We need a remote-controlled bait boat for carp anglers who fish big freshwater lakes. They want to take bait and a rig out from the bank and drop both on one spot. It carries 6 kg of bait for one drop, plus a second, separate drop of up to 0.8 kg. That second load is often soluble bags, so it has to stay dry until it goes. Both drops must still work when the batteries are nearly flat, and at full load the bait mustn't stand in the water. It should turn on the spot, do at least 1 m/s loaded, and come home by itself if the radio drops out. Anglers also want to read the depth.

It has to fit our carry bag, 800 x 450 x 400 mm inside, and weigh no more than 12 kg with batteries and no bait. People will snatch it out of the water fully loaded, so the handle has to take 450 N upward. It runs on 12 V and draws no more than 110 W under way, and I want four hours at full speed. It recharges overnight, say 14 hours, from our 12 V, 5 A charger without being opened, but batteries must also swap on the bank without tools. Expect air up to 40 °C, rain, weed and loose line round the propellers.

We'll build about 200 a year. We have the usual small plastics and assembly shop: saws, a lathe and a mill, welding, a CNC router, sheet forming, a paint booth and printers. Around us are foundries, moulders for plastic and rubber, laser and press shops, turned-part makers, printing bureaus and circuit-board houses.

**Design reasoning**

**What the lake and the bank ask**

At the 12 kg limit with 6.8 kg of bait the boat must float 18.8 kg. I aim for 9 kg empty and allow 10, which makes 16.8 kg. A 450 N lift is then 2.7 times the loaded weight. Four hours at 110 W need 440 Wh. Each release must open under its load on flat packs, and its moving part must pass a wall without letting the lake in.

**Two floats, so that the bait falls between them**

A single hull filling half of an 800 x 450 mm box would float about 100 mm deep (18.8 litres / 18 dm²). A drop door in its bottom would lie that far under water. A tipping tray would keep the bait dry but throw the weight to one side.

Two floats carry the hopper over a tunnel, with its floor above the water. The tunnel is 88 mm wide under its roof and wider at the stern, and the roof is 163 mm above the keels. Below the roof the floats displace 18.3 litres. Loaded, 1.5 litres remain. Over about 1,500 cm² of waterplane that puts the water 10 mm under the roof. The boat measures 687 x 392 x 373 mm over rim and handle.

**Turning without a rudder**

One propeller with a rudder drives the boat ahead whenever it turns it. I put a fixed propeller behind each float, 248 mm apart, and run them in opposite senses. At 11 N each they give up to 2.7 N m, somewhat less because one runs astern.

Each propeller is 47 mm across with 30 mm pitch, and takes 0.056 N m at 5,600 rpm, or 33 W. A brushed 12 V, 40 W motor drives it directly. At 0.015 N m per ampere it draws about 4 A, so both take 96 W and leave 14 W for electronics and lamps. Peak torque is 0.13 N m and the Oldham coupling is good for 0.7. The 4 mm stainless shaft sees about 20 MPa in its 3.2 mm clip groove, before the notch effect.

Two 684 ball bearings carry the shaft in a greased brass tube, with a seal outboard of the aft bearing and another behind the fore one. Slotted guards keep weed and hands off. The hull is closed, so each motor has its own fan. A self-resetting protector on each can opens when a fouled propeller holds the motor at 9 A.

**Dropping 6 kg on flat packs**

A holding electromagnet would draw current all day and lose the bait with the power. I use a spring-returned bolt, drawn by a solenoid for 0.3 s.

The main door is 1 mm stainless sheet, hinged along one tunnel wall, with its catch 77.5 mm away. With all 60 N on its middle the bolt carries 60 x 38 / 77.5 = 29 N. I estimate 24 to 30 N to draw it, still to be tested. The solenoid starts with 33 N at 9.6 V and a warm coil. That margin is thin, but the hopper's funnel should carry about half of the bait.

The rear chamber has its own door and a smaller release: 16 N available against an estimated 9. A lid that lies close on the deck, held by magnets, is meant to keep rain off its bags, but has no gasket yet. Both bolts are brass and run in plastic sleeves, each with an O-ring on the dry side. Ramps let the doors snap shut when pushed up by hand.

**Two packs, low in the floats**

One large pack would either heel the boat or need the room over the tunnel that the hopper takes. Two 12 V, 25 Ah packs stand on end, one in each float, under flush side hatches. Each hatch has a hook at one end and a hand knob at the other. The packs hold 50 Ah x 11.1 V = 555 Wh, or 5.0 hours at 110 W.

Ideal diodes keep one pack from feeding the other. The capped charging socket on deck fills both in 10 hours at 5 A, plus the final taper. Each pack has a 25 A fuse on its handle, reached through the hatch.

**Shells that a sheet can make**

Injection tools nearly 700 mm long do not suit 200 boats a year. Vacuum-formed ABS does, but no sheet draws into a tunnel 163 deep and 88 wide. Each float is therefore formed with its half of the bridge, with 2.6° of draft, and the halves are cemented on the centre plane. A formed liner straps the seam and holds the routed seats.

Deck, hopper, chamber, lid, hatches and guards are formed too. The sealing frames of rim and hopper are routed from ABS plate, because a formed flange has a rounded bend and no true face. The rim's foam gasket is 3 mm thick in a 2 mm groove, so it is squeezed by a third when frame and ring meet. The 24 rim screws stand outboard of it.

Small pieces that follow the curved shells are printed in PA12. Doors and plates are laser cut; shafts, tubes and bolts are turned. The battery tray is moulded: 400 alike a year, 110 mm deep with 2.2 mm walls, which a drawn sheet would not hold.

**Lifting it out**

The handle is ABS, 30 mm wide and 20 deep, on two M6 screws 385 mm apart. Its grip stands 40 mm higher than the hopper alone needs, as a collar for dry boilies would otherwise bring the bait close under it and leave no room for a hand. Taken as a simple beam, 450 N near its middle gives 42.5 N m and about 23 MPa, against roughly 40 at yield. Nylon pads spread the screws' load under the deck. Shared evenly, each rim screw takes 19 N.

**Boards above the bilge**

The boards stand about 188 mm above the keels, so leaked water collects well below them. GPS and compass hang under the foredeck, over 300 mm ahead of the motors. The echo sounder's transducer lies flush in the starboard float.

Leads run in lanes beside the hopper, and those to the deck have loops so that it can be lifted and unplugged. The speed controllers' plugs have three ways, so they do not fit the lamps' two-way 12 V headers. The main switch drops a relay that cuts every drive.

**Building and reaching it again**

Hull, liner and ring are cemented first. Tubes, shafts, propellers and motors follow, then the main release and its door, the rear chamber, the plates with their boards, and the hopper. The deck is built up on the bench, plugged in and screwed down. Packs go in last.

On the bank a propeller comes off after four guard screws and a lock nut. Motors, solenoids and boards need the deck off: 34 screws. With its pin and its plate's two screws out, a solenoid then lifts out upward, the main one tilted outboard and the rear one shifted aft to pass the hopper's flange, and its bolt draws out on the wet side for a new O-ring.

**Check against the brief**

- Bag, 800 x 450 x 400: met, 687 x 392 x 373.
- Mass, 12 kg: not shown yet. The aim is 9 kg; with cables I expect nearer the 10 I allow. It must be added up piece by piece, with the collar and the larger chamber.
- Bait, 6 kg: met only with wet bait, heaped. The hopper holds 5 litres level, so dry boilies come to about 4 kg: missed for those. A clip-on collar in two halves must add 2.5 litres, as 6 kg at 0.8 kg per litre fill 7.5; it must come off for wet bait, which would overload the floats. It brings the bait about 40 mm higher (2.5 litres / 6.2 dm² of mouth), for which the handle leaves room. How its halves seat on the curved mouth, clip on and pass the handle has to be worked out.
- Second drop, 0.8 kg, dry: the chamber holds about 0.7 litres, so only dense wet bait comes to that weight: missed for dry bags. It must grow to at least 1 litre, which 0.8 kg fills if bags pack like boilies; their true bulk, how far the lid then rises, and whether it still swings clear of the handle, have to be worked out. Water running down the deck can creep under the lid's 0.4 mm gap, so the opening needs a raised lip or a gasket before dryness in rain and spray is tested.
- Bait and rig on one spot: to be tested. The rig rides in the hopper, its line through a notch in the main door's aft end, and falls with the bait.
- Release on flat packs: to be tested. The main one has 33 N against up to 30.
- Bait clear of the water: to be tested. I expect under 10 mm at the main door with everything aboard, so chop will wet it, and the main bolt's axis can lie just under water, on its O-ring. That is on an even keel: how the two loads trim the boat must be worked out.
- Turning on the spot, and coming home alone: to be tested. The program that steers it home has yet to be written.
- 1 m/s loaded: to be tested. Pitch speed is 2.8 m/s before slip.
- 12 V, 110 W: to be tested. Freshly charged packs give 12.6 V, which at full drive would take up to about 125 W (96 x 1.05³ + 14), as a propeller's power grows with the cube of its speed. The main board's program, once written, must therefore hold the speed controllers to 95%. The motors then see at most 12 V (12.6 x 0.95), and the boat draws 96 + 14 = 110 W by calculation.
- Four hours: met, 5.0 at nominal capacity.
- Overnight charge: 10 hours plus taper, to be timed. The packs need a lithium-ion charger that ends at 12.6 V; whether the buyer's does is still to be asked.
- Tool-free battery swap: met.
- Handle, 450 N: to be tested. The bar holds by calculation when cool; black ABS softens in the sun at 40 °C, so its hot strength must be worked out too. Its inserts, the deck and the rim joint are unproven.
- Air at 40 °C: to be tested. I expect motor cans near 85 °C.
- Depth reading: to be tested. Sounder and radio are aboard; the handset that shows the depth is not part of this design, and must be chosen to suit the radio before release.
- Weed and line: guards and protectors fitted, to be tested.

Some plugs can still be swapped. The main board's supply plug also fits the solenoid headers, and the two solenoids' plugs fit each other's. On the power board the charging socket's plug and the main board's supply plug fit each other's headers too. So do the two speed controllers' plugs on the main board, and those of radio and sounder, and on the power board those of switch and gauge. Each of these leads must therefore be marked with its header's number; the marks aren't in the model yet.

I have not yet put the collar, the larger chamber or the lip or gasket under its lid into the model that follows. Each answers a need in the brief, so I will not release the boat until all three are in.

design.py (build123d, millimetres) builds the pieces and their assembly, and ends with product, the parts list, where each made piece names the folder of its shop programs. Its other words: bodies: what moves as one, the first standing still; joins: how the copies of a body hold; joints: a tree, each at 0 in the pose drawn; after: joints that move first; holds_by: the pair that keeps a setting, or hand, or load; stops: copies that meet at the end of a range; springs: their two ends; cables: drawn only; order: each copy with the way it comes from, and how far; show: about six seconds of the product at work; carries: the load of its use; yearly: how many are made in a year; spec: the ratings, loads, sizes and flows of such a product; drives: what moves each axis; tools: tool points with their payload; balances: it walks, flies, swims or balances. Part 1 of 3:

FILE: design.py
"""Twin-hull radio-controlled bait boat. x forward from the stern rim, y to port, z up from the keels."""

import math
from collections import namedtuple
from functools import cache

from build123d import *


# Shells. A station: the rim's x, y; the hopper mouth's x, y; the hopper floor's x, y
STATIONS = [
    (-1, 0, 190, 0, 212, 0), (1, 55, 191, 26, 212, 10), (4, 105, 193, 52, 212, 20), (7, 146, 196, 76, 214, 32), (16, 181, 207, 95, 224, 43),
    (55, 186, 228, 100, 240, 46), (105, 192, 250, 100, 258, 46), (150, 194, 273, 99, 278, 46), (195, 196, 297, 98, 300, 46), (260, 196, 327, 97, 328, 46),
    (345, 193, 370, 95, 366, 46), (435, 185, 422, 92, 410, 46), (500, 178, 460, 90, 440, 46), (540, 173, 483, 89, 460, 46), (578, 169, 502, 87, 478, 46),
    (614, 165, 519, 83, 494, 43), (643, 151, 530, 70, 504, 32), (657, 113, 535, 50, 506, 20), (673, 60, 539, 26, 506, 10), (691, 0, 541, 0, 506, 0)]
WALL, WELL_WALL, LID_WALL, LENS_WALL, GLUE = 3, 2.5, 2.5, 1.5, 0.2
DRAFT = 2.6
SLOPE = math.tan(math.radians(DRAFT))
LIP_Z, LEDGE_Z, LEDGE, LIP_R = 201, 218, 7, 4  # the deck's rim bead
SIDE_Z, SPINE, SPINE_WIDTH, MOUTH_Z, THROAT = 258, 38, 150, 236, 20  # side decks, centre hump, hopper lip
PODS = [(98, 150, 78, 54, 23), (582, 138, 78, 54, 29)]  # corner pods: x, y, half length, half width, rise
SOCKET_AT, SWITCH_AT, PLINTH_Z, PLINTH_W, PLINTH_R = (180, -150), (215, -150), 264.5, 34, 3
VENT_AT, VENT_D, VENT_PAD = (266, 138), 12, 28  # the hull breathes through a plinth on the port side deck, clear of the bait
AERIAL_AT, AERIAL_Z, AERIAL_PAD = (614, 0), 285, 22
ROOF_Z, TUNNEL, OVERHANG, COVE = 163, 44, 12, 1.6  # tunnel roof, its half width, the rim's reach past the hull, the radius in hollow corners
STERN_TUNNEL, FLARE_X, BOW_TAPER = 72, (120, 240), 2  # the tunnel widens to the rear door and at the stems; below its roof the floats displace 18.3 litres
# A float's waterlines: z, aft end, fore end outboard and beside the tunnel, tuck of both bilges, more tuck of the inner one
FLOAT = [(0, 170, 474, 474, 28, 10), (0, 155, 492, 494, 14, 10), (0, 141, 510, 513, 0, 10), (15, 139, 528, 535, 0, 4), (40, 137, 548, 558, 0, 1),
         (68, 134, 560, 580, 0, 0), (88, 108, 571, 604, 0, 0), (112, 60, 585, 630, 0, 0), (132, 21, 604, 641, 0, 0), (150, 20, 628, 645, 0, 0),
         (180, 19, 630, 648, 0, 0), (208, 18, 638, 651, 0, 0), (228, 18, 638, 651, 0, 0)]
BRIDGE_PLAN = [(12, 0), (13, 50), (16, 92), (36, 122), (90, 122), (320, 122), (550, 122), (610, 120), (638, 100), (661, 55), (679, 0)]
BRIDGE = [(ROOF_Z, 30, 85), (ROOF_Z, 20, 68), (ROOF_Z, 4, 40), (180, 2, 17), (194, 1, 7), (208, 0, 0), (228, 0, 0)]  # z, inset, rake of the bow
LINER_T, LINER_TOP = 2.5, 198  # the liner that straps the hull's halves together, and how high it runs up transom and stem
LINER_PLAN = [(0, 74), (136, 74), (196, 63), (222, 46.5), (700, 46.5)]  # x, half width
LINER_Z = ROOF_Z + WALL + GLUE / 2 + LINER_T
FLOOR_Z, BILGE_Z = LINER_Z + GLUE / 2, WALL + GLUE  # what is bonded on the liner and on a float's bottom stands here

# Rim joint and hopper well
FRAME_T, FRAME_OUT, FRAME_IN, FLANGE_IN, SHEER_T, RIM_SCREWS, RIM_SCREW_IN = 8, 4.4, 19, 3.8, 2.5, (10, 14), 7.5
SEAL_T, SEAL_W, GROOVE_IN, GROOVE_W, GROOVE_DEPTH = 3, 5, 13.5, 6, 2
FOAM_T, FOAM_SQUEEZE = 6, 2
FRAME_Z, WELL_Z = LEDGE_Z - WALL - GLUE - FRAME_T, MOUTH_Z - WALL - FRAME_T - GLUE / 2
FLANGE_Z = FRAME_Z - SHEER_T - GLUE / 2
WELL_FLANGE, WELL_LEDGE, WELL_GROOVE_IN, WELL_SCREW_IN, WELL_SCREWS, FUNNEL_Z = 6, 10, 10, 16, (4, 6), 206
WELL_IN, WELL_FRAME_IN = (16, 1, 1), (1, -5, -5)  # how far the well and its frame lie within the mouth: aft, where the rear solenoid lifts out; fore; at the sides
RECESS, WELL_SEAT_IN, BLOCK_SEAT = 0.6, 1, (33, 12.4, 4.5)  # seats in the liner, which place the well and the plates' blocks
PILOT, CLEAR = 2.3, 3.4  # for the 2.9 tapping screws and M3
INSERT_D, INSERT_L, INSERT_HOLE, INSERT_DEPTH = 10, 10, 8.8, 11.5  # M6 inserts that cut their own 10 x 1.5 thread
BLOCK, BLOCK_PITCH, BLOCK_HOLE = (26, 12, 12), 16, 9.5

# Lamps. Lens: its inner corner x, y, and which way it runs from there along x; lamp: x, y, heading
LENSES = {"stern": (130, 130, -1), "bow": (558, 98, 1)}
LENS_R, LENS_LAP, WINDOW_Z = 30, 6, 225
LAMPS = {"stern": (60, 148, 122), "bow": (602, 124, 48)}
LAMP_BOARD, LAMP_RISE, LAMP_SHELF, PCB = (16, 34), 19, 24, 1.6

# Lid, handle, display
LID_X, LID_HALF, LID_R, LID_GAP, LID_OPEN = (23, 147), 100, 16, 0.4, 115
LID_AXIS, KNUCKLE_R, KNUCKLE_W, EAR_W, HEEL, LID_PIN_D = (152, 299), 4.5, 16, 8, 11, 4
TAB_X, TAB_W, TAB_Z, CATCH_X, MAGNET = (18, 58), (74, 64), 282, 37, (8, 3)
SHOE_Z, SHOE_W, HANDLE_W, HANDLE_R = 295, 36, 30, 5
HANDLE = [(164, SHOE_Z, 5.5), (164, 307, 7), (206, 371, 88), (512, 373, 88), (579, 305, 6), (579, SHOE_Z, 5.5), (544, SHOE_Z, 12), (508, 353, 72), (212, 351, 72), (188, SHOE_Z, 12)]  # x, z, radius
HANDLE_SCREWS, PAD_Z, PAD_W = (175, 560), 277, 64
DISPLAY_AT, DISPLAY_Z, DISPLAY, POD_RISE, PLUG_HOLE = (174, -57), 285, (18, 40, 5), 8, 10
GPS_AT, GPS_Z, GPS = (574, 52), 269, (30, 30, 10)

# Battery hatches, flush in the side decks
HATCH = [(298, 105), (520, 101), (520, 160), (298, 174)]
HATCH_R, HATCH_GAP, HATCH_WALL, KNOB_AT, KNOB_Z, KNOB = 12, 0.6, 2.5, (326, 139), 256.5, (36, 7)
SEAM_X, SEAM_Z, SEAM_R, SEAM_DEPTH = (335, 513), (257, 252, 245, 237, 229, 222), 4, 0.7  # two seams run from each hatch down to the rim, as round grooves
SEAT_Z, SEAT_T, SEAT_W, SEAT_LAP, OPENING_X = 239, 3.5, 5, 6, 345
SKIRT_Z, TONGUE_Y = SEAT_Z + FOAM_T - FOAM_SQUEEZE, (HATCH[1][1] + HATCH[2][1]) / 2

# Batteries: each pack stands on end straight under its hatch
PACK, PACK_AT, STRAP = (97, 41, 146), (400, 132), (20, 1.5)
TRAY_T, TRAY_H, TRAY_WALL, TRAY_DRAFT, TRAY_MOUTH, TRAY_FLARE, TRAY_RIBS, TRAY_FIN = 4, 100, 2.2, 1, 10, 15, (15, 41), (3.6, 20)
PACK_Z, PACK_TOP = BILGE_Z + TRAY_T, BILGE_Z + TRAY_T + PACK[2]
GRIP, GRIP_Z, GRIP_POST, SADDLE_T, SADDLE_LIP = (76, 14, 12), 254, 5, 3, 8
PACK_SOCKET, FUSE_HOLDER, FUSE_AT = (GRIP[0] / 2 + 4.3, 47), (11, 22, 26), (GRIP[0] / 2 + 5.6, -8, 10)  # from the middle of the pack's top

# Drives
SHAFT_Y, SHAFT_Z, SHAFT_X, SHAFT_D, SHAFT_THREAD, SHAFT_FLAT = 124, 38, (46, 160), 4, 10, (6, 1.5)
TUBE_X, TUBE_D, TUBE_HEAD, TUBE_BORE, BEARING, BEARING_IN = (74, 150), 12, (14, 14), 5, (9, 4), 10  # the aft bearing lies that far up the tube
STERN_SEAL, LIP_SEAL, CLIP = (10, 4), (8, 2), (3.2, 7, 0.6)  # the clip: DIN 6799 groove, outside, thickness
BEARING_SEAT, COLLAR, NOSE, DRIVE_PIN = BEARING[0] - 0.01, (7, 4), (5.4, 1), (1.5, 8)
PROP_PITCH, HUB, HUB_GAP = 30, (12, 18.5), 1
BLADE = [(4, 11, 2.6), (9, 15, 2.3), (14, 19, 1.9), (18.5, 19, 1.6), (21.5, 13, 1.4), (23.3, 6, 1.3)]  # radius, chord, thickness
COUPLING, COUPLING_HUB, TENON, COUPLING_SCREWS = (16, 18), 6, (3, 2.5), (3, 15)
MOTOR_X, MOTOR, MOTOR_BOSS, MOTOR_SHAFT, MOTOR_SCREWS = 178, (35.8, 57), (13, 4.5), (3.175, 13, 1.2), 25
MOTOR_INLETS = (4, 6, 12)  # in the end cap, for the motor's own fan: how many, their diameter, how far off the axis
PROTECTOR, PROTECTOR_X, CABLE_TIE = (22, 8, 4), MOTOR_X + 38, (3.6, 1.2)  # a bimetal switch in each motor's lead, tied on its can
MOUNT_T, MOUNT_W, MOUNT_TOP, MOUNT_FOOT, MOUNT_SCREWS, BED_T, BED_EYE = 2, 58, 17, 30, (17, 23.5), 12, (19, 6, 1.5)
MOUNT_DROP = SHAFT_Z - BILGE_Z - BED_T
PIN_X, HUB_X = TUBE_X[0] - HUB_GAP - DRIVE_PIN[0] / 2, TUBE_X[0] - HUB_GAP - HUB[1]
BEARING_X, COUPLING_X = TUBE_X[0] + BEARING_IN, TUBE_X[1] + COLLAR[1]
GROOVE_X = BEARING_X - COLLAR[1] - CLIP[2] - 0.05
SONAR_AT, SONAR, SONAR_TOP = (290, -122), (52, 30), 11

# Guards. A section: x at the keel, its lean, the half width at the keel and at the top
GUARD = [(26, -3, 27, 44), (58, 0, 37, 47), (98, 0, 42, 49), (150, 3, 43, 50)]
GUARD_TOP, GUARD_WALL, GUARD_R, GUARD_EDGE = 134, 2.5, 11, [(137, 74.5), (33, 126.5)]
SLOT_W, SLOT_X = 6, (43, 113)
SIDE_SLOTS, KEEL_SLOTS, AFT_SLOTS = range(18, 58, 13), (-11, 0, 11), [(14 + 10 * k, 17 + k) for k in range(7)]  # z; y; z and half length
GUARD_SCREW_X, GUARD_SCREW_Z, KEEL_SCREWS = 129, 45, 17

# Doors and releases
DOOR_T, DOOR_FLANGE, DOOR_R, DOOR_CORNER, ROD_D, CURL_R, CURL = 1, 10, 1, 4, 3, 1.65, 280
DOOR_X, DOOR_AXIS, RELEASE_X, NOTCH = (208, 514), (6 - TUNNEL, ROOF_Z - 4), 314, (18, 3)
HINGE_L, HINGE_SCREW_Y, HINGE_T, BUMPER_Z = 30, DOOR_AXIS[0] + 10, 4.8, 100
CHAMBER_X, CHAMBER_HALF, CHAMBER_R, CHAMBER_LEDGE, CHAMBER_Z, REAR_AXIS = (49, 113), 51, 5, 7, 236, (45, 194)
CHAMBER_W = 2 * (CHAMBER_HALF + CHAMBER_LEDGE)  # inside, at the top of its walls
SILL_Z, SILL_T, SILL_BEVEL, SILL_GAP = REAR_AXIS[1] + CURL_R + DOOR_T + 0.5, 8, 6.5, 0.4  # the shut rear door lies 0.5 under its sill
BOLT_D, BOLT_TIP, BOLT_LAND, RAMP, STROKE, FLANGE_AT = 8, -11.7, 0.8, 30, 5, -8.2  # places along a bolt count from the wall's dry face
SLEEVE_OVER = 0.06  # a plastic sleeve bearing comes so much over its H7 bore
TAIL_D, LEAD_IN = 6.8, 20  # a bolt's tail passes its O-ring without touching, and a cone opens the ring
BUSH_D, BUSH_S, BUSH_BORE, SLEEVE, GLAND, GLAND_S = 13, (-6, 13.5), 8.2, (10, 15), (10.6, 2), 11
PLUNGER_S, YOKE_PLATE_T, CARRIER_LOW, RIB_T, STRUT_H, FAR_PAD = 16.5, 3, -10, 3, 18, (26, 3)
CLEVIS_PINS = {4: (50, 6, 1, 2.2), 3: (40, 5, 0.8, 1.6)}  # by diameter: length, head, cross hole and its distance from the end, as ISO 2341 B
Solenoid = namedtuple("Solenoid", "length width height steel axis plunger eye nose spring wire screw holes")  # open frames in their catalogue sizes
SOLENOIDS = {"Main": Solenoid(50, 36, 31, 2, 16.8, 12, 4, 11, 8, 0.8, 4, 28), "Rear": Solenoid(39, 28, 24, 1.6, 13.1, 10, 3, 9, 7, 0.6, 3, 20)}
POLE_ANGLE, POLE_TIP, POLE_AT = 60, 4, 0.7  # a plunger's conical pole: its angle, its flat tip, and how far along the frame that tip ends its stroke
BOLT_DROP = DOOR_FLANGE + BOLT_D / 2 + 0.05 - CURL_R - DOOR_T  # the bolt's axis below the door's hinge
BOLT_Z, REAR_BOLT_Z = DOOR_AXIS[1] - BOLT_DROP, REAR_AXIS[1] - BOLT_DROP
RELEASE_Y, REAR_RELEASE_X = TUNNEL + SLOPE * (ROOF_Z - BOLT_Z) + WALL, CHAMBER_X[1] + CHAMBER_LEDGE + SLOPE * (CHAMBER_Z - REAR_BOLT_Z) + WALL
DOOR_REACH, REAR_REACH, REAR_DOOR_W = RELEASE_Y + FLANGE_AT - DOOR_AXIS[0], REAR_RELEASE_X + FLANGE_AT - REAR_AXIS[0], CHAMBER_W  # the walls lean out, so the rear door clears them and their round corners
ROD_L, REAR_ROD_L, LID_PIN_L = DOOR_X[1] - DOOR_X[0] + 2 * HINGE_L, CHAMBER_W + 15, KNUCKLE_W + 2 * EAR_W

# Electronics. A header: its kind, then x, y on its board and its turn
PLATE_T, STANDOFF, LANE_X, LANE_Z, LANE_Y, HANGERS_X, CLIP_X = 2.5, (4.2, 8), 538, FLOOR_Z + 7.5, (76, 107), (270, 462), 180
PLATE_Z = FLOOR_Z - RECESS + BLOCK[2]
BOARD_Z, CROSS_Z = PLATE_Z + STANDOFF[1], PLATE_Z + 50  # the power leads cross the boards at that height
STERN_PLATE, STERN_BLOCKS = [(134, -26), (134, -78), (62, -78), (62, -160), (204, -160), (204, -76), (170, -48), (170, -26)], [(152, -34), (152, -56)]
PORT_PLATE, PORT_BLOCKS = [(157, 26), (195, 26), (195, 147), (157, 147)], [(176, 34), (176, 54)]
BOW_PLATE, BOW_BLOCKS = [(546, -138), (603, -138), (616, -56), (616, 56), (586, 96), (546, 96)], [(582, -36), (582, 36)]
POWER_AT, POWER_BOARD, MAIN_AT, MAIN_BOARD, BOARD_INSET = (156, -119), (90, 72), (582, 0), (64, 92), 4.5
SOUNDER_AT, SOUNDER, SOUNDER_SOCKETS = (574, -97), (56, 80), [(-10, 34), (10, 34)]  # power board, echo sounder and transducer lie to starboard, against the main solenoid's weight
ESC_AT, ESC, RADIO_AT, RADIO = [(176, 119), (84, -119)], (34, 50, 16), (568, 74), (30, 40, 12)
HEADERS = {"XT60": (15.6, 8.2, 16, 9), "XT60F": (15.6, 8.2, 16, 9), "VH2": (7.9, 8.4, 9.4, 7), "XH2": (7.4, 5.8, 7, 3), "XH3": (9.9, 5.8, 7, 3),
           "XH4": (12.4, 5.8, 7, 3), "XH6": (17.4, 5.8, 7, 3)}  # length, width, height; the plug's rise
POWER_PINS = {"XT60": (7.2, 4.5), "XT60F": (7.2, 4.5), "VH2": (3.96, 1.7)}  # pitch and hole of Amass XT60 and JST VH
XT60_PIN = (3.5, 7)  # whatever gives current has the female half, whose sockets are shrouded: XT60F on the packs and on the board's outputs
POWER_HEADERS = {"J1": ("XT60", 38, -14, 270), "J2": ("XT60", 38, 14, 90), "J3": ("XT60F", -38, -14, 270), "J4": ("XT60F", -38, 14, 90),
                 "J5": ("VH2", -28, 29, 0), "J6": ("XH2", 30, -30, 0), "J7": ("VH2", 19, -29, 0), "J8": ("XH2", -17, 30, 0)}
# The speed controllers' plugs (J4, J5) have three ways, so that they fit none of the lamps' 12 V headers
MAIN_HEADERS = {"J1": ("VH2", -25, -30, 90), "J2": ("VH2", -25, 30, 90), "J3": ("VH2", -25, 19.5, 90), "J4": ("XH3", -25, 9.5, 90), "J5": ("XH3", -25, -19.5, 90),
                "J6": ("XH2", -25, -0.5, 90), "J7": ("XH2", -25, -9.5, 90), "J8": ("XH2", 26, 31, 90), "J9": ("XH2", 26, -31, 90), "J10": ("XH6", 26, 15, 90),
                "J11": ("XH4", 26, -18, 90), "J12": ("XH4", 26, -2.5, 90)}

UP, DOWN, SIDES = Vector(0, 0, 1), Vector(0, 0, -1), (1, -1)
ON_BASE, UNDER, FROM_MIN = (Align.CENTER, Align.CENTER, Align.MIN), (Align.CENTER, Align.CENTER, Align.MAX), (Align.MIN, Align.CENTER, Align.MIN)


# Sculpted surfaces: a net is a list of closed rings of control points

def blend(points, t, closed=True):
    """The point at t on the cubic B-spline of these control points."""
    i, n = math.floor(t), len(points)
    f = t - i
    weights = (1 - f) ** 3, 3 * f ** 3 - 6 * f * f + 4, -3 * f ** 3 + 3 * f * f + 3 * f + 1, f ** 3

    def pick(k):
        if closed or 0 <= k < n:
            return points[k % n]
        return points[0] + (points[1] - points[0]) * k if k < 0 else points[-1] + (points[-1] - points[-2]) * (k - n + 1)

    return sum((pick(i - 1 + k) * (w / 6) for k, w in enumerate(weights)), Vector())


def both_sides(half):
    return [Vector(x, -y) for x, y in half] + [Vector(x, y) for x, y in half[-2:0:-1]]


def inset(ring, by, z=0):
    return [Vector(p.X, p.Y, z) + UP.cross(ring[(k + 1) % len(ring)] - ring[k - 1]).normalized() * by for k, p in enumerate(ring)]


def shrink(ring, dx, dy):
    x0, x1, y1 = min(p.X for p in ring), max(p.X for p in ring), max(p.Y for p in ring)
    return [Vector(p.X + dx * (x0 + x1 - 2 * p.X) / (x1 - x0), p.Y * (1 - dy / y1), p.Z) for p in ring]


def two_halves(points):
    """The closed curve through these points as two edges, which meet amidships."""
    n, first = len(points), len(points) // 4 - 1
    ways = [(8 * (points[(k + 1) % n] - points[k - 1]) - points[(k + 2) % n] + points[k - 2]) / 12 for k in range(n)]
    runs = (range(first, n - first + 1), range(-first, first + 1))
    return Wire([Edge.make_spline([points[k] for k in run], [ways[run[0]], ways[run[-1]]], parameters=list(range(len(run))), scale=False) for run in runs])


def outline(ring, by=0, z=0):
    """The face inside a ring's curve, inset by so much, at that height."""
    steps = [k / 2 for k in range(2 * len(ring))]
    inward = [UP.cross(blend(ring, t + 0.01) - blend(ring, t - 0.01)).normalized() for t in steps]
    return Face(two_halves([blend(ring, t) + way * by + UP * z for t, way in zip(steps, inward)]))


@cache
def surface(net):
    """Rows of points on a net's surface, each with its outward normal."""
    rings, e = net(), 0.0001
    columns = [([blend(r, k / 2) for r in rings], [blend(r, k / 2 + e) for r in rings]) for k in range(2 * len(rings[0]))]
    rows = []
    for t in (j / 4 for j in range(4 * len(rings) - 3)):
        points = [blend(a, t, False) for a, _ in columns]
        rows.append([(p, ((blend(b, t, False) - p) / e).cross((blend(a, t + e, False) - p) / e).normalized()) for p, (a, b) in zip(points, columns)])
    return rows


@cache
def skin(net, depth=0):
    """The solid inside a net's surface, that much below it."""
    rows = [[p - normal * depth for p, normal in row] for row in surface(net)]
    for k in (0, -1):
        rows[k] = [Vector(p.X, p.Y, round(rows[k][0].Z, 3)) for p in rows[k]]
    return Solid.make_loft([two_halves(row) for row in rows])


RIM, MOUTH, HOPPER_FLOOR = (both_sides([s[k:k + 2] for s in STATIONS]) for k in (0, 2, 4))
WELL_RIM, WELL_FRAME = ([p + Vector((aft - fore) / 2, 0) for p in shrink(MOUTH, (aft + fore) / 2, side)] for aft, fore, side in (WELL_IN, WELL_FRAME_IN))


def bell(s):
    return math.cos(math.pi * min(abs(s), 1) / 2) ** 2


def deck_top(p):
    spine = SPINE * bell(p.Y / SPINE_WIDTH) * (1 - ((p.X - 345) / 365) ** 4)
    return SIDE_Z + spine + sum(rise * bell(math.hypot((p.X - x) / long, (abs(p.Y) - y) / wide) ** 2) for x, y, long, wide, rise in PODS)


def deck_net():
    def lift(ring, share, low=LEDGE_Z):
        return [Vector(p.X, p.Y, low + (deck_top(p) - low) * share) for p in ring]

    wall = inset(RIM, LEDGE)
    shoulder, coaming = shrink(wall, 58, 30), shrink(MOUTH, -18, -16)
    side = [inset(wall, -0.9, 190), inset(wall, -0.9, 200), inset(wall, 0.5, 220), lift(shrink(wall, 6, 4), 0.55), lift(shrink(wall, 26, 11), 0.92)]
    top = [lift([a + (b - a) * (k / 5) for a, b in zip(shoulder, coaming)], 1) for k in range(6)]
    lip = [lift(MOUTH, 1), lift(shrink(MOUTH, 1.5, 1), 0.5, MOUTH_Z), *(lift(shrink(MOUTH, d, d), 0, MOUTH_Z) for d in (3, 11, 20))]
    return side + top + lip


def beam(x):
    """The rim's half width along the side."""
    side = STATIONS[4:16]
    a, b = next(((a, b) for a, b in zip(side, side[1:]) if x <= b[0]), side[-2:])
    return a[1] + (b[1] - a[1]) * (x - a[0]) / (b[0] - a[0])


def tunnel(x, more=0):
    """The tunnel's half width at its roof; its narrow part may be so much wider."""
    aft, fore = FLARE_X
    return STERN_TUNNEL + (TUNNEL + more - STERN_TUNNEL) * min(max((x - aft) / (fore - aft), 0), 1)


def float_net():
    rings, brim = [], FLOAT[-2][0]
    for z, aft, fore, nose, tuck, bilge in FLOAT:
        xs, flare = [aft, aft + 24, *(aft + 24 + (fore - aft - 64) * k / 6 for k in range(1, 7)), fore], SLOPE * (ROOF_Z - min(z, brim)) + tuck
        inner = [(x, tunnel(x, bilge) + flare) for x in (aft + 24, max(FLARE_X[0], aft / 2 + 112), *(FLARE_X[1] + dx for dx in (-35, 0, 35)), (FLARE_X[1] + fore) / 2, nose - 50)]
        outer = [beam(x) - OVERHANG - SLOPE * (brim - min(z, brim)) - tuck for x in xs]
        step, stem = tunnel(aft, bilge) + flare, tunnel(fore, bilge) + BOW_TAPER + flare
        stern = [(aft + 2, outer[0] - 1), (aft, (step + outer[0]) / 2), (aft, step + 2)]
        bow = [(nose - 8, stem - tuck / 3), (0.8 * nose + 0.2 * fore + 2, (stem + outer[-1]) / 2 + 4), (fore - 8, outer[-1] - 2)]
        side = list(zip(xs, outer))[-2:0:-1]
        rings.append([Vector(x, y, z) for x, y in side[-4:] + stern + inner + bow + side[:-4]])
    return rings


def bridge_net():
    ring = both_sides(BRIDGE_PLAN)
    return [[p + Vector((side - rake) / 2, 0, z) for p in shrink(ring, (side + rake) / 2, side)] for z, side, rake in BRIDGE]


def well_net():
    """The hopper's funnel, on the bait's side."""
    floor = LINER_Z - RECESS + WELL_WALL
    foot = [inset(HOPPER_FLOOR, WELL_SEAT_IN + by, floor + rise) for by, rise in ((12, 0), (6, 0), (1, 0), (-2, 5))]
    return [*foot, inset(WELL_RIM, 2, FUNNEL_Z), *(inset(WELL_RIM, -k, WELL_Z + 11 * k) for k in (-1, 0, 1))]


def on_deck(x, y, depth=0):
    """The plane that touches the deck over x, y."""
    point, normal = max(skin(deck_net).find_intersection_points(Axis((x, y, 0), UP)), key=lambda hit: hit[0].Z)
    normal = normal if normal.Z > 0 else -normal
    return Plane(point - normal * depth, x_dir=Vector(0, 1, 0).cross(normal), z_dir=normal)


# Flat shapes that several pieces share

def polygon(corners, r, z=0, by=0):
    """A polygon with round corners at that height, grown by so much."""
    with BuildSketch(Plane.XY.offset(z)) as sketch:
        add(Face(Wire.make_polygon(corners)))
        fillet(sketch.vertices(), r)
        if by:
            offset(amount=by)
    face = sketch.sketch.face()
    return face if face.normal_at().Z > 0 else -face


def oblong(x0, x1, y0, y1, r, z=0):
    return polygon([(x0, y0), (x1, y0), (x1, y1), (x0, y1)], r, z)


def oval(at, length, width, z=0):
    with BuildSketch(Plane.XY.offset(z)) as sketch:
        with Locations(at):
            SlotOverall(length, width) if length > width else Circle(width / 2)
    return sketch.sketch.face()


def lens_plan(end, by=0, z=0, side=1):
    x, y, way = LENSES[end]
    return oblong(*sorted((x - way * by, x + way * 150)), *sorted((side * (y - by), side * 215)), LENS_R + by, z)


def hatch_plan(by=0, z=0, side=1):
    return polygon([(x, side * y) for x, y in HATCH], HATCH_R, z, by)


def hatch_opening(by=0, z=0):
    """The clear way for a pack, grown by so much."""
    (x0, y0), (x1, y1), (_, y2), (_, y3) = HATCH
    share = (OPENING_X - x0) / (x1 - x0)
    corners = [(OPENING_X, y0 + (y1 - y0) * share + SEAT_W), (x1 - SEAT_W, y1 + SEAT_W), (x1 - SEAT_W, y2 - SEAT_W), (OPENING_X, y3 + (y2 - y3) * share - SEAT_W)]
    return polygon(corners, HATCH_R - SEAT_W, z, by)


def chamber_plan(by=0, z=CHAMBER_Z, r=None):
    """The way into the rear chamber, grown by so much."""
    return oblong(CHAMBER_X[0] - by, CHAMBER_X[1] + by, -CHAMBER_HALF - by, CHAMBER_HALF + by, r or CHAMBER_R + by, z)


def rear_opening(z):
    """The way out of it; the open door hangs against its aft edge."""
    return oblong(REAR_AXIS[0] + CURL_R, REAR_RELEASE_X - 2, -CHAMBER_W / 2 - 6, CHAMBER_W / 2 + 6, 4.5, z)


def profile(corners):
    """A face in the centre plane from corners with their radii: x, z, radius."""
    with BuildSketch() as sketch:
        add(Face(Wire.make_polygon([corner[:2] for corner in corners])))
        for x, z, r in corners:
            fillet(sketch.vertices().sort_by_distance((x, z, 0))[0], r)
    return Plane.XZ * sketch.face()


def drill(d, depth):
    """A blind hole under z = 0, with the drill's point."""
    with BuildPart() as hole:
        with BuildSketch(Plane.XZ):
            Polygon((0, 0), (0, -depth - 0.3 * d), (d / 2, -depth), (d / 2, 0), align=None)
        revolve(axis=Axis.Z)
    return hole.part


def screws_round(ring, by, counts):
    """Evenly spaced round the aft half and the fore half of a ring."""
    halves = zip(outline(ring, by).edges().sort_by(Axis.X), counts)
    return [(round(p.X, 1), round(p.Y, 1)) for p in (edge @ ((k + 0.5) / n) for edge, n in halves for k in range(n))]


@cache
def rim_screws():
    return screws_round(RIM, RIM_SCREW_IN, RIM_SCREWS)


@cache
def well_screws():
    return screws_round(MOUTH, WELL_SCREW_IN, WELL_SCREWS)


def corners(at, size):
    """A board's four screws."""
    return [(at[0] + a * (size[0] / 2 - BOARD_INSET), at[1] + b * (size[1] / 2 - BOARD_INSET)) for a in SIDES for b in SIDES]


def block_screws(blocks):
    return [(x + s * BLOCK_PITCH / 2, y) for x, y in blocks for s in SIDES]


def mirrored(piece):
    with BuildPart() as other:
        add(piece)
        mirror(about=Plane.XZ, mode=Mode.REPLACE)
    return other.part


HINGE_BLOCKS = [(DOOR_X[0] - HINGE_L / 2 - 0.5, HINGE_SCREW_Y), (DOOR_X[1] + HINGE_L / 2 + 0.5, HINGE_SCREW_Y)]
PLATE_BLOCKS = PORT_BLOCKS + STERN_BLOCKS + BOW_BLOCKS


# Hull

@cache
def hull_body(depth=0):
    """The port float, the bridge and the flange as one solid, that much below their skin, with round hollow corners."""
    topsides, bottom = skin(float_net, depth).split(Plane.XY.offset(ROOF_Z - 20 - depth), Keep.BOTH)
    with BuildPart() as body:
        add(skin(bridge_net, depth).fuse(topsides))
        extrude(outline(RIM, FLANGE_IN - 3 * depth, FLANGE_Z - WALL + depth), 30 + depth, dir=UP)
        under_flange = body.faces().filter_by(Plane.XY).sort_by(Axis.Z)[-2].inner_wires().edges()
        beside_tunnel = [e for e in body.edges() if ROOF_Z - 1 < (e @ 0.5).Z < FLANGE_Z - 2 * WALL and TUNNEL - 1 < (e @ 0.5).Y < STERN_TUNNEL + 25]
        fillet(under_flange + beside_tunnel, COVE + depth)
        add(bottom)
    return body.part


def bait_openings():
    return [outline(HOPPER_FLOOR, WELL_LEDGE, ROOF_Z - 1), rear_opening(ROOF_Z - 1)]


def flange_holes(side):
    return [(x, y, FLANGE_Z) for x, y in rim_screws() if side * y > 0]


def hinge_holes(z):
    return [(x, y, z) for x, y in block_screws(HINGE_BLOCKS)]


@cache
def hull_half():
    """No sheet can be drawn into so deep a tunnel, so each float is formed by itself; the two are cemented on the centre plane"""
    with BuildPart() as half:
        add(hull_body())
        split(bisect_by=Plane.XZ.offset(-GLUE / 4), keep=Keep.BOTTOM)
        add(hull_body(WALL), mode=Mode.SUBTRACT)
        extrude(bait_openings(), WALL + 2, dir=UP, mode=Mode.SUBTRACT)
        with Locations(Location((TUBE_X[1] - 10, SHAFT_Y, SHAFT_Z), (0, 90, 0))):
            Cylinder(TUBE_D / 2 + 0.2, 20, mode=Mode.SUBTRACT)
        with Locations(*flange_holes(1)):
            Cylinder(CLEAR / 2, 2 * WALL + 2, mode=Mode.SUBTRACT)
    return half.part


def make_port_hull():
    with BuildPart() as hull:
        add(hull_half())
        with Locations(Location((RELEASE_X, RELEASE_Y, BOLT_Z), (90, 0, 0))):
            Cylinder(BUSH_D / 2 + 0.2, 12, mode=Mode.SUBTRACT)
    return hull.part


def make_starboard_hull():
    with BuildPart() as hull:
        add(mirrored(hull_half()))
        extrude(oval(SONAR_AT, SONAR[0] + 0.6, SONAR[1] + 0.6, -1), WALL + 2, mode=Mode.SUBTRACT)
        with Locations(*hinge_holes(ROOF_Z + WALL)):
            Cylinder(CLEAR / 2, 2 * WALL + 2, mode=Mode.SUBTRACT)
    return hull.part


def liner_plan(z):
    return polygon([(x, -y) for x, y in LINER_PLAN] + LINER_PLAN[::-1], 8, z)


def liner_seats():
    length, width, r = BLOCK_SEAT
    blocks = [oblong(x - length / 2, x + length / 2, y - width / 2, y + width / 2, r, LINER_Z - RECESS) for x, y in PLATE_BLOCKS]
    return [outline(HOPPER_FLOOR, WELL_SEAT_IN, LINER_Z - RECESS), *blocks]


def make_bridge_liner():
    """Cemented over the hull's seam, from the transom to the stem. It doubles the tunnel's roof and has all its seats"""
    with BuildPart() as liner:
        extrude(liner_plan(ROOF_Z), LINER_TOP - ROOF_Z)
        add(skin(bridge_net, WALL + GLUE / 2), mode=Mode.INTERSECT)
        add(skin(bridge_net, LINER_Z - ROOF_Z), mode=Mode.SUBTRACT)
        extrude(bait_openings(), LINER_Z - ROOF_Z + 2, dir=UP, mode=Mode.SUBTRACT)
        extrude(liner_seats(), LINER_T, dir=UP, mode=Mode.SUBTRACT)
        with Locations(*hinge_holes(LINER_Z)):
            Cylinder(CLEAR / 2, 2 * LINER_T + 2, mode=Mode.SUBTRACT)
    return liner.part


def make_sheer_ring():
    """Cemented on both halves' flanges, with adhesive filling the wedge over their bend. The rim gasket lands on its flat face"""
    return gasket(outline(RIM, FLANGE_IN), outline(RIM, FRAME_IN), SHEER_T, rim_screws(), CLEAR)


def make_hopper_well():
    """With the deck's mouth it holds 5 litres, level. The rated 6 kg is wet bait, heaped; dry boilies come to about 4 kg."""
    with BuildPart() as well:
        add(skin(well_net, -WELL_WALL))
        split(bisect_by=Plane.XY.offset(WELL_Z), keep=Keep.BOTTOM)
        extrude(outline(WELL_RIM, -WELL_FLANGE, WELL_Z), WELL_WALL, dir=DOWN)
        add(skin(well_net), mode=Mode.SUBTRACT)
        extrude(outline(HOPPER_FLOOR, WELL_LEDGE, ROOF_Z), 10, dir=UP, mode=Mode.SUBTRACT)
    return well.part


def make_well_frame():
    """Bonded on the well's flange. Screws on the wet side of the gasket's groove draw the deck's ledge hard down on it."""
    with BuildPart() as frame:
        add(gasket(outline(WELL_FRAME), outline(MOUTH, THROAT), FRAME_T, well_screws(), PILOT))
        groove = [outline(MOUTH, WELL_GROOVE_IN - s * GROOVE_W / 2, FRAME_T - GROOVE_DEPTH) for s in SIDES]
        add(gasket(*groove, GROOVE_DEPTH), mode=Mode.SUBTRACT)
    return frame.part


def frame_opening():
    """The room within the rim frame, which leaves a shelf for each lamp."""
    with BuildSketch() as room:
        add(outline(RIM, FRAME_IN))
        for x, y, heading in LAMPS.values():
            with Locations(*[Location((x, s * y), s * heading) for s in SIDES]):
                with Locations((LAMP_SHELF / 2, 0)):
                    Rectangle(2 * LAMP_SHELF, 7 * LAMP_SHELF, mode=Mode.SUBTRACT)
        fillet([v for e in room.edges().filter_by(GeomType.LINE) for v in e.vertices()], GROOVE_W)
    return room.face()


def make_rim_frame():
    """Bonded under the deck's ledge. The rim screws draw the hull's sheer ring hard against it, outboard of the gasket's groove."""
    with BuildPart() as frame:
        with BuildSketch():
            add(outline(RIM, FRAME_OUT))
            add(frame_opening(), mode=Mode.SUBTRACT)
            with Locations(*rim_screws()):
                Circle(PILOT / 2, mode=Mode.SUBTRACT)
        extrude(amount=FRAME_T, dir=UP)
        add(gasket(outline(RIM, GROOVE_IN - GROOVE_W / 2), outline(RIM, GROOVE_IN + GROOVE_W / 2), GROOVE_DEPTH), mode=Mode.SUBTRACT)
    return frame.part


def gasket(outer, inner, thickness, holes=(), d=7):
    with BuildPart() as seal:
        extrude(outer, thickness, dir=UP)
        extrude(inner, thickness, dir=UP, mode=Mode.SUBTRACT)
        if holes:
            with Locations(*holes):
                Cylinder(d / 2, thickness, align=ON_BASE, mode=Mode.SUBTRACT)
    return seal.part


def make_rim_gasket():
    return gasket(outline(RIM, GROOVE_IN - SEAL_W / 2), outline(RIM, GROOVE_IN + SEAL_W / 2), SEAL_T)


def make_well_gasket():
    return gasket(outline(MOUTH, WELL_GROOVE_IN - SEAL_W / 2), outline(MOUTH, WELL_GROOVE_IN + SEAL_W / 2), SEAL_T)


def make_screw_block():
    with BuildPart() as block:
        Box(*BLOCK, align=ON_BASE)
        with Locations(*[(x, y, BLOCK[2]) for x, y in block_screws([(0, 0)])]):
            add(drill(PILOT, BLOCK_HOLE), mode=Mode.SUBTRACT)
    return block.part


# Deck and what stands on it

def plinth(at, length, width, z, depth):
    """A flat seat formed in the deck."""
    with BuildPart() as seat:
        extrude(oval(at, length - 1.4 * depth, width - 1.4 * depth, z - depth), 14, dir=DOWN, taper=-25)
        fillet(seat.faces().sort_by(Axis.Z)[-1].edges(), LIP_R + 1 - depth)
    return seat.part


@cache
def deck_body(depth=0):
    with BuildPart() as body:
        loft([outline(RIM, depth - 36 * SLOPE, LEDGE_Z - depth - 36), outline(RIM, depth, LEDGE_Z - depth)], ruled=True)
        fillet(body.faces().sort_by(Axis.Z)[-1].edges(), LIP_R - 0.8 * depth)
        add(skin(deck_net, depth))
        controls = ((SOCKET_AT[0] + SWITCH_AT[0]) / 2, SOCKET_AT[1]), SWITCH_AT[0] - SOCKET_AT[0] + PLINTH_W, PLINTH_W, PLINTH_Z
        for seat in (controls, (VENT_AT, VENT_PAD, VENT_PAD, PLINTH_Z), (AERIAL_AT, AERIAL_PAD, AERIAL_PAD, AERIAL_Z)):
            add(plinth(*seat, depth))
            fillet(body.edges(Select.NEW), PLINTH_R + depth)
    return body.part


DECK_HOLES = [(*SOCKET_AT, 16.2), (*SWITCH_AT, 16.2), (*VENT_AT, VENT_D + 0.2), (*AERIAL_AT, 6.5), (*DISPLAY_AT, PLUG_HOLE), *((x, 0, 6.5) for x in HANDLE_SCREWS)]


def seam_paths():
    """The centre lines of the seams' grooves, from the hatch down to the rim."""
    def centre(x, z, side):
        point, normal = max(skin(deck_net).find_intersection_points(Axis((x, 0, z), (0, 1, 0))), key=lambda hit: side * hit[0].Y)
        return point + normal * math.copysign(SEAM_R - SEAM_DEPTH, side * normal.Y)

    return [Edge.make_spline([centre(x, z, s) for z in SEAM_Z]) for s in SIDES for x in SEAM_X]


def make_deck():
    with BuildPart() as deck:
        add(deck_body())
        split(bisect_by=Plane.XY.offset(LIP_Z))
        add(deck_body(WALL), mode=Mode.SUBTRACT)
        with BuildPart(mode=Mode.SUBTRACT):
            ways = [outline(MOUTH, THROAT, WINDOW_Z), chamber_plan(), *(hatch_plan(0, WINDOW_Z, s) for s in SIDES)]
            extrude(ways + [lens_plan(end, -LENS_LAP, WINDOW_Z, s) for end in LENSES for s in SIDES], 80, dir=UP)
            for x, y, d in DECK_HOLES:
                with Locations((x, y, CHAMBER_Z + 10)):
                    Cylinder(d / 2, 60, align=ON_BASE)
            with Locations(*[(x, y, MOUTH_Z) for x, y in well_screws()]):
                Cylinder(CLEAR / 2, 2 * WALL + 2)
        for path in seam_paths():
            with BuildSketch(Plane(path @ 0, x_dir=(path % 0).cross(Vector(1, 0, 0)) * (path @ 0).Y, z_dir=path % 0)) as groove:
                Circle(SEAM_R)
            sweep(groove.sketch, path, mode=Mode.SUBTRACT)
            with Locations(path @ 1):
                Sphere(SEAM_R + 0.05, mode=Mode.SUBTRACT)
        with Locations(on_deck(CATCH_X, 0)):
            Cylinder(MAGNET[0] / 2 + 0.1, 4 * WALL, mode=Mode.SUBTRACT)
    return deck.part


def overlay(plan, gap, wall):
    """A skin that lies on the deck, within a plan."""
    with BuildPart() as shell:
        extrude(plan, 100)
        add(skin(deck_net, -gap - wall), mode=Mode.INTERSECT)
        add(skin(deck_net, -gap), mode=Mode.SUBTRACT)
    return shell.part


@cache
def make_port_stern_lens():
    return overlay(lens_plan("stern", 0, LEDGE_Z + 1), GLUE, LENS_WALL)


@cache
def make_port_bow_lens():
    return overlay(lens_plan("bow", 0, LEDGE_Z + 1), GLUE, LENS_WALL)


def make_starboard_stern_lens():
    return mirrored(make_port_stern_lens())


def make_starboard_bow_lens():
    return mirrored(make_port_bow_lens())


def make_lamp_reflector():
    """It faces +x; the lamp board slides down its two grooves."""
    half, foot = LAMP_BOARD[1] / 2, LAMP_RISE - LAMP_BOARD[0] / 2
    with BuildPart() as reflector:
        with BuildSketch():
            Polygon((-7, -half - 3), (-1, -half - 5), (9, -half - 13), (10.5, -half - 11), (3.5, -half + 1.5), (-4.5, -half + 1.5),
                    (-4.5, half - 1.5), (3.5, half - 1.5), (10.5, half + 11), (9, half + 13), (-1, half + 5), (-7, half + 3), align=None)
        extrude(amount=LAMP_RISE + 13)
        extrude(oblong(-7, 12, -half, half, 1), 2)
        with Locations((-0.1, 0, foot)):
            Box(PCB + 0.2, 2 * half + 0.3, 40, align=FROM_MIN, mode=Mode.SUBTRACT)
        with BuildSketch(Plane.YZ):
            with Locations((0, LAMP_RISE + 6)):
                SlotCenterToCenter(20, 6, rotation=90)  # the board drops in with its lead
        extrude(amount=-8, mode=Mode.SUBTRACT)
    return reflector.part


def lid_plan(z=WINDOW_Z):
    return oblong(*LID_X, -LID_HALF, LID_HALF, LID_R, z)


def make_lid():
    with BuildPart() as lid:
        add(overlay(lid_plan(), LID_GAP, LID_WALL))
        with Locations(on_deck(CATCH_X, 0)):
            Cylinder(MAGNET[0] / 2 + 0.1, 4 * WALL, mode=Mode.SUBTRACT)
    return lid.part


def make_lid_tab():
    (aft, fore), (wide, narrow) = TAB_X, TAB_W
    with BuildPart() as tab:
        extrude(polygon([(aft, -wide / 2), (fore, -narrow / 2), (fore, narrow / 2), (aft, wide / 2)], 4, TAB_Z), -4)
        fillet(tab.faces().sort_by(Axis.Z)[-1].edges(), 1.5)
        extrude(oblong(aft + 8, fore - 3, 2 - narrow / 2, narrow / 2 - 2, 3, TAB_Z - 4), -30)
        add(skin(deck_net, -LID_GAP - LID_WALL - GLUE), mode=Mode.SUBTRACT)
        with Locations(on_deck(CATCH_X, 0, -LID_GAP)):
            Cylinder(MAGNET[0] / 2 + 0.1, MAGNET[1] + 0.1, align=ON_BASE, mode=Mode.SUBTRACT)
    return tab.part


def make_lid_leaf():
    """Bonded on the lid; the heels of its ears meet the aft shoe when the lid is open."""
    x, z = LID_AXIS
    half = LID_PIN_L / 2 + 0.3
    with BuildPart() as leaf:
        extrude(oblong(x - 24, LID_X[1] - 0.5, -half - 3, half + 3, 4, z - 1.8), -12)
        add(skin(deck_net, -LID_GAP - LID_WALL - GLUE), mode=Mode.SUBTRACT)
        for y in (half, EAR_W - half):
            with BuildSketch(Plane.XZ.offset(-y)):
                with Locations((x, z)):
                    Circle(KNUCKLE_R)
                Polygon((x, z - 2), (x, z + KNUCKLE_R), (x - HEEL, z + KNUCKLE_R), (x - HEEL - 8, z - 2), align=None)
                with Locations((x, z)):
                    Circle(LID_PIN_D / 2 + 0.15, mode=Mode.SUBTRACT)
            extrude(amount=EAR_W)
    return leaf.part


def make_handle():
    with BuildPart() as handle:
        extrude(profile(HANDLE), HANDLE_W / 2, both=True)
        fillet(handle.faces().filter_by(Axis.Y).edges(), HANDLE_R)
        with Locations(*[Location((x, 0, SHOE_Z), (180, 0, 0)) for x in HANDLE_SCREWS]):
            add(drill(INSERT_HOLE, INSERT_DEPTH), mode=Mode.SUBTRACT)
    return handle.part


def shoe(aft, fore, r, screw):
    """Fits a foot of the handle to the deck's crown."""
    with BuildPart() as pad:
        extrude(oblong(aft, fore, -SHOE_W / 2, SHOE_W / 2, r, SHOE_Z), -14)
        add(skin(deck_net, -0.15), mode=Mode.SUBTRACT)
        with Locations((screw, 0, SHOE_Z)):
            Hole(3.3)
    return pad.part


def make_aft_shoe():
    """It carries the lid's hinge and its stop."""
    x, z = LID_AXIS
    turn = math.radians(LID_OPEN - 90)
    stop, heel = x + KNUCKLE_R * math.cos(turn) + HEEL * math.sin(turn), HANDLE[0][0]
    with BuildPart() as piece:
        add(shoe(stop, HANDLE[-1][0] - 1, 1, HANDLE_SCREWS[0]))
        with BuildSketch(Plane.XZ):
            Polygon((stop, SHOE_Z), (heel + 14, SHOE_Z), (heel + 2, z + HEEL), (stop, z + HEEL), align=None)
        extrude(amount=SHOE_W / 2, both=True)
        extrude(oblong(heel - 0.1, heel + 30, -HANDLE_W / 2 - 0.2, HANDLE_W / 2 + 0.2, 4, SHOE_Z), 2 * HEEL, mode=Mode.SUBTRACT)
        with BuildSketch(Plane.XZ):
            with Locations((x, z)):
                Circle(KNUCKLE_R)
                Rectangle(stop - x + 1, 2 * KNUCKLE_R, align=(Align.MIN, Align.CENTER))
                Circle(LID_PIN_D / 2 + 0.1, mode=Mode.SUBTRACT)
        extrude(amount=KNUCKLE_W / 2, both=True)
    return piece.part


def make_fore_shoe():
    return shoe(HANDLE[6][0] + 3, HANDLE[5][0] + 1, 7, HANDLE_SCREWS[1])


def handle_pad(x, plans):
    """Spreads a handle screw's load under the deck."""
    with BuildPart() as pad:
        extrude(plans, 30)
        add(skin(deck_net, WALL + 0.05), mode=Mode.INTERSECT)
        with Locations((x, 0, PAD_Z - 10)):
            Cylinder(3.3, 60, align=ON_BASE, mode=Mode.SUBTRACT)
    return pad.part


def make_aft_handle_pad():
    x = HANDLE_SCREWS[0]
    return handle_pad(x, [oblong(x - 28, x + 8, -PAD_W / 2, PAD_W / 2, 8, PAD_Z)])


def make_fore_handle_pad():
    x, (gx, gy) = HANDLE_SCREWS[1], GPS_AT
    return handle_pad(x, [oblong(x - 11, x + 28, -PAD_W / 2, PAD_W / 2, 8, PAD_Z), oblong(gx - 17, gx + 17, gy - 24, gy + 17, 3, GPS_Z)])


def make_display_pod():
    seat = on_deck(*DISPLAY_AT)
    with BuildPart() as pod:
        with BuildSketch(seat.offset(POD_RISE)):
            RectangleRounded(DISPLAY[0] + 5, DISPLAY[1] + 5, 3)
        extrude(amount=-POD_RISE - 10, taper=-5)
        with Locations(seat.offset(POD_RISE)):
            Box(DISPLAY[0] + 0.3, DISPLAY[1] + 0.3, DISPLAY[2], align=UNDER, mode=Mode.SUBTRACT)
        add(skin(deck_net, -GLUE), mode=Mode.SUBTRACT)
        with Locations(seat.origin):
            Cylinder(PLUG_HOLE / 2, 12, mode=Mode.SUBTRACT)  # the lead's plug passes
    return pod.part


@cache
def make_port_hatch_frame():
    with BuildPart() as frame:
        extrude(hatch_plan(SEAT_LAP, SEAT_Z - SEAT_T), 50)
        add(skin(deck_net, WALL + GLUE), mode=Mode.INTERSECT)
        extrude(hatch_plan(0.1, SEAT_Z), 50, mode=Mode.SUBTRACT)
        extrude(hatch_opening(0, SEAT_Z), -SEAT_T, mode=Mode.SUBTRACT)
        with Locations((*KNOB_AT, SEAT_Z)):
            Cylinder(INSERT_D, INSERT_L + 4, align=UNDER)
            Hole(INSERT_HOLE / 2, INSERT_DEPTH)
    return frame.part


def hatch_body(depth=0, below=0):
    with BuildPart() as body:
        extrude(hatch_plan(SLOPE * below - HATCH_GAP - depth, SKIRT_Z - below), 50, taper=DRAFT)
        add(skin(deck_net, depth), mode=Mode.INTERSECT)
        crown = [edge for face in body.faces().filter_by(GeomType.BSPLINE) for edge in face.edges()]
        fillet([edge for edge in crown if crown.count(edge) == 1], HATCH_WALL + 1 - depth)
        with Locations((*KNOB_AT, KNOB_Z - depth)):
            Cone(KNOB[0] / 2 + 0.5 + depth / 2.4, KNOB[0] / 2 + 12.5 + depth / 2.4, 12, align=ON_BASE, mode=Mode.SUBTRACT)
    return body.part

@cache
def make_port_hatch():
    """Its tongue hooks under the frame; the knob draws its skirt down on the gasket."""
    with BuildPart() as hatch:
        add(hatch_body())
        add(hatch_body(HATCH_WALL, 4), mode=Mode.SUBTRACT)
        with Locations((*KNOB_AT, KNOB_Z)):
            Cylinder(3.4, 4 * HATCH_WALL, mode=Mode.SUBTRACT)
    return hatch.part


def make_hatch_tongue():
    wall, lip, under = HATCH[1][0] - HATCH_GAP - HATCH_WALL - GLUE, HATCH[1][0] - SEAT_W - 0.4, SEAT_Z - SEAT_T
    with BuildPart() as tongue:
        with BuildSketch(Plane.XZ):
            Polygon((wall - SLOPE * 2, SKIRT_Z + 2), (wall - SLOPE * 14, SKIRT_Z + 14), (lip - 4, SKIRT_Z + 14), (lip - 4, under - 4), (lip + 4.4, under - 4), (lip + 4.4, under - 1),
                    (lip + 1.5, under), (lip, under), (lip, SKIRT_Z + 2), align=None)
        extrude(amount=12, both=True)
    return tongue.part


def make_hatch_spacer():
    """Seals the knob's stud against the gasket."""
    with BuildPart() as spacer:
        Cylinder(8, KNOB_Z - HATCH_WALL - GLUE - SKIRT_Z, align=ON_BASE)
        Hole(3.4)
    return spacer.part


def make_starboard_hatch_frame():
    return mirrored(make_port_hatch_frame())


def make_starboard_hatch():
    return mirrored(make_port_hatch())


def make_hatch_gasket():
    return gasket(hatch_plan(-0.3), hatch_opening(), FOAM_T, [KNOB_AT])


# Rear chamber

def chamber_body(depth=0):
    with BuildPart() as body:
        extrude(chamber_plan(CHAMBER_LEDGE + WALL - depth + SLOPE * depth, CHAMBER_Z - depth, 2 * WALL - depth), CHAMBER_Z - depth - FLOOR_Z, dir=DOWN, taper=-DRAFT)
        fillet(body.faces().sort_by(Axis.Z)[-1].edges(), WALL + 2 - depth)
    return body.part


def make_rear_chamber():
    """Its front wall leans like the tunnel's, so that both take the same kind of carrier."""
    flange = 2 * CHAMBER_LEDGE + 26
    with BuildPart() as chamber:
        add(chamber_body())
        with Locations((sum(CHAMBER_X) / 2, 0, FLOOR_Z)):
            Box(CHAMBER_X[1] - CHAMBER_X[0] + flange, 2 * CHAMBER_HALF + flange, WALL, align=ON_BASE)
        add(chamber_body(WALL), mode=Mode.SUBTRACT)
        extrude(chamber_plan(), -WALL - 1, mode=Mode.SUBTRACT)
        with Locations(Location((REAR_AXIS[0], 0, REAR_AXIS[1]), (90, 0, 0))):
            Cylinder(ROD_D / 2 + 0.05, REAR_ROD_L, mode=Mode.SUBTRACT)
        with Locations(Location((REAR_RELEASE_X, 0, REAR_BOLT_Z), (0, 90, 0))):
            Cylinder(BUSH_D / 2 + 0.2, 12, mode=Mode.SUBTRACT)
    return chamber.part


def sill_plan(z):
    """The chamber's inside at the sill's top, less a gap for the adhesive."""
    by = SLOPE * (CHAMBER_Z - SILL_Z - SILL_T) - SILL_GAP
    return chamber_plan(CHAMBER_LEDGE + by, z, WALL + by)


def make_chamber_sill():
    """It goes in loose, and is bonded with gap-filling polyurethane while it lies against the aft wall, on a shim on the latched door.
    It laps all four edges of the door, which shuts against it; its bevel sheds the bait."""
    with BuildPart() as sill:
        extrude(sill_plan(0), SILL_T)
        extrude(chamber_plan(0, 0), SILL_T, mode=Mode.SUBTRACT)
        chamfer(sill.faces().sort_by(Axis.Z)[-1].inner_wires().edges(), SILL_BEVEL)
    return sill.part


def make_chamber_collar():
    with BuildPart() as collar:
        extrude(chamber_plan(7, CHAMBER_Z + FOAM_T - FOAM_SQUEEZE), 3)
        extrude(chamber_plan(WALL, CHAMBER_Z + FOAM_T), 60)
        with BuildPart():
            extrude(chamber_plan(7, CHAMBER_Z + FOAM_T), 60)
            add(skin(deck_net, WALL + 4), mode=Mode.SUBTRACT)
        add(skin(deck_net, WALL + GLUE), mode=Mode.INTERSECT)
        extrude(chamber_plan(), 70, mode=Mode.SUBTRACT)
    return collar.part


def make_chamber_gasket():
    with BuildPart() as seal:
        for by, mode in ((CHAMBER_LEDGE - 1, Mode.ADD), (0, Mode.SUBTRACT)):
            extrude(chamber_plan(by, 0), FOAM_T, mode=mode)
    return seal.part


# Doors and their releases

def door(reach, length, notch=False):
    """Hinged on the y axis by its curled edge; it reaches along +x to a flange that rests on the bolt."""
    top, r = CURL_R + DOOR_T, DOOR_R + DOOR_T
    end = Vector(1, 0).rotate(Axis.Z, 90 + CURL)
    with BuildPart() as sheet:
        with BuildSketch(Plane.XZ):
            with BuildLine():
                CenterArc((0, 0), top, 90, CURL)
                CenterArc((0, 0), CURL_R, 90, CURL)
                Line(end * top, end * CURL_R)
                FilletPolyline((0, top), (reach, top), (reach, top - DOOR_FLANGE), radius=r)
                FilletPolyline((0, CURL_R), (reach - DOOR_T, CURL_R), (reach - DOOR_T, top - DOOR_FLANGE), radius=DOOR_R)
                Line((reach, top - DOOR_FLANGE), (reach - DOOR_T, top - DOOR_FLANGE))
            make_face()
        extrude(amount=length / 2, both=True)
        fillet(sheet.edges().filter_by(Axis.X).group_by(Axis.Z)[0], DOOR_CORNER)
        if notch:
            with BuildSketch():
                with Locations((reach / 2, length / 2)):
                    SlotOverall(2 * NOTCH[0], NOTCH[1], rotation=90)  # for the rig's line
            extrude(amount=top, mode=Mode.SUBTRACT)
    return sheet.part


def make_main_door():
    return door(DOOR_REACH, DOOR_X[1] - DOOR_X[0], notch=True)


def make_rear_door():
    return door(REAR_REACH, REAR_DOOR_W)


def rod(length, d=ROD_D):
    with BuildPart() as bar:
        Cylinder(d / 2, length)
    return bar.part


def make_main_door_rod():
    return rod(ROD_L)


def make_rear_door_rod():
    return rod(REAR_ROD_L)


def make_lid_pin():
    return rod(LID_PIN_L, LID_PIN_D)


def make_hinge_block():
    """The rod lies on the x axis."""
    top, ear = ROOF_Z - DOOR_AXIS[1], HINGE_SCREW_Y - DOOR_AXIS[0]
    with BuildPart() as block:
        with BuildSketch(Plane.YZ):
            Polygon((-4.5, top), (-4.5, -4.5), (4.5, -4.5), (6, top - HINGE_T), (ear + 5, top - HINGE_T), (ear + 5, top), align=None)
            Circle(ROD_D / 2 + 0.1, mode=Mode.SUBTRACT)
        extrude(amount=HINGE_L / 2, both=True)
        chamfer(block.edges().filter_by(Axis.X).group_by(Axis.Y)[0], 1.5)
        with Locations(*[(x, y, top) for x, y in block_screws([(0, ear)])]):
            Hole(CLEAR / 2)
    return block.part


def places(u):
    """A solenoid's eye, its spring clip, and the face and the middle of its frame along the bolt, with the current off."""
    face = PLUNGER_S + u.nose + u.spring + STROKE
    return PLUNGER_S + u.nose / 2 - 0.3, PLUNGER_S + u.nose, face, face + u.length / 2


def yoke_screws(u):
    return [(places(u)[3] + s * u.holes / 2, 0) for s in SIDES]


def post_screws(u):
    return [(places(u)[3], s * (u.width / 2 + 4.5)) for s in SIDES]


def cheek(u):
    """Half the carrier's width at its slots: the bolt's pin has a little play between its head and its clip."""
    length, _, hole, end = CLEVIS_PINS[u.eye]
    return (length - end - hole / 2) / 2 - 0.3


def carrier(u):
    """Bonded to the dry face of a wall, with the bolt along x. The solenoid hangs between its ribs; the bolt's pin runs in their slots,
    which stop the bolt and keep its ramp down."""
    (eye, _, face, middle), half, wall, low = places(u), u.width / 2 + RIB_T + 0.6, BUSH_S[1] + 2.5, CARRIER_LOW
    end, top, slot = middle + u.length / 3, u.axis + YOKE_PLATE_T, (STROKE + 1 + u.eye, u.eye + 0.6)
    with BuildPart() as body:
        with BuildSketch(Plane.XZ):
            Polygon((GLUE - SLOPE * low, low), (wall, low), (wall, 9), (4, 13), (GLUE - SLOPE * 13, 13), align=None)
        extrude(amount=half, both=True)
        for s in SIDES:
            with BuildSketch(Plane.XZ.offset(s * (half - RIB_T))):
                Polygon((4, low), (face - 3, low), (face + 12, u.axis - STRUT_H), (end, u.axis - STRUT_H), (end, u.axis), (face - 0.2, u.axis), (face - 0.2, top), (face - 8, top), (4, 13), align=None)
            extrude(amount=s * RIB_T)
        with Locations(*[(eye + (STROKE + 1) / 2, s * (half + cheek(u)) / 2, 0) for s in SIDES]):
            Box(slot[0] + 5, cheek(u) - half, slot[1] + 5)
        with Locations(*[(x, y, u.axis) for x, y in post_screws(u)]):
            Cylinder(3.5, 11, align=UNDER)
            Cylinder(PILOT / 2, 9, align=UNDER, mode=Mode.SUBTRACT)
        with Locations(Location((BUSH_S[1], 0, 0), (0, -90, 0))):
            Cylinder(BUSH_D / 2 + 0.15, 20, align=ON_BASE, mode=Mode.SUBTRACT)
            Cylinder(BOLT_D / 2 + 0.4, 8, mode=Mode.SUBTRACT)
        with BuildSketch(Plane.XZ):
            with Locations((eye + (STROKE + 1) / 2, 0)):
                SlotOverall(*slot)
        extrude(amount=cheek(u), both=True, mode=Mode.SUBTRACT)
    return body.part


def make_main_carrier():
    """Its ribs run on across the float to a second pad, so that the solenoid hangs between both walls and no bond is peeled."""
    u, across = SOLENOIDS["Main"], Axis(RELEASES[0].position + UP * STRUT_H / 2, (0, 1, 0))
    point, normal = max(skin(float_net, WALL).find_intersection_points(across), key=lambda hit: hit[0].Y)
    inward = normal if normal.Y < 0 else -normal
    wall, half = Plane(RELEASES[0].inverse() * Plane(point + inward * 1.5 * GLUE, x_dir=UP.cross(inward), z_dir=inward).location), u.width / 2 + RIB_T + 0.6
    with BuildPart() as body:
        add(carrier(u))
        with Locations(*[(places(u)[3] + 5, s * (half - RIB_T / 2), u.axis - STRUT_H) for s in SIDES]):
            Box(wall.origin.X, RIB_T, STRUT_H, align=FROM_MIN)
        split(bisect_by=wall.offset(FAR_PAD[1] / 2))
        with BuildSketch(wall):
            RectangleRounded(2 * half + 2, FAR_PAD[0], 3)
        extrude(amount=FAR_PAD[1])
    return body.part


def make_rear_carrier():
    """Two legs stand on the liner under the solenoid."""
    u = SOLENOIDS["Rear"]
    with BuildPart() as body:
        add(carrier(u))
        with Locations(*[(x, y - math.copysign(0.5, y), FLOOR_Z - REAR_BOLT_Z) for x, y in post_screws(u)]):
            Box(10, 6, REAR_BOLT_Z - FLOOR_Z + u.axis - 10, align=ON_BASE)
    return body.part
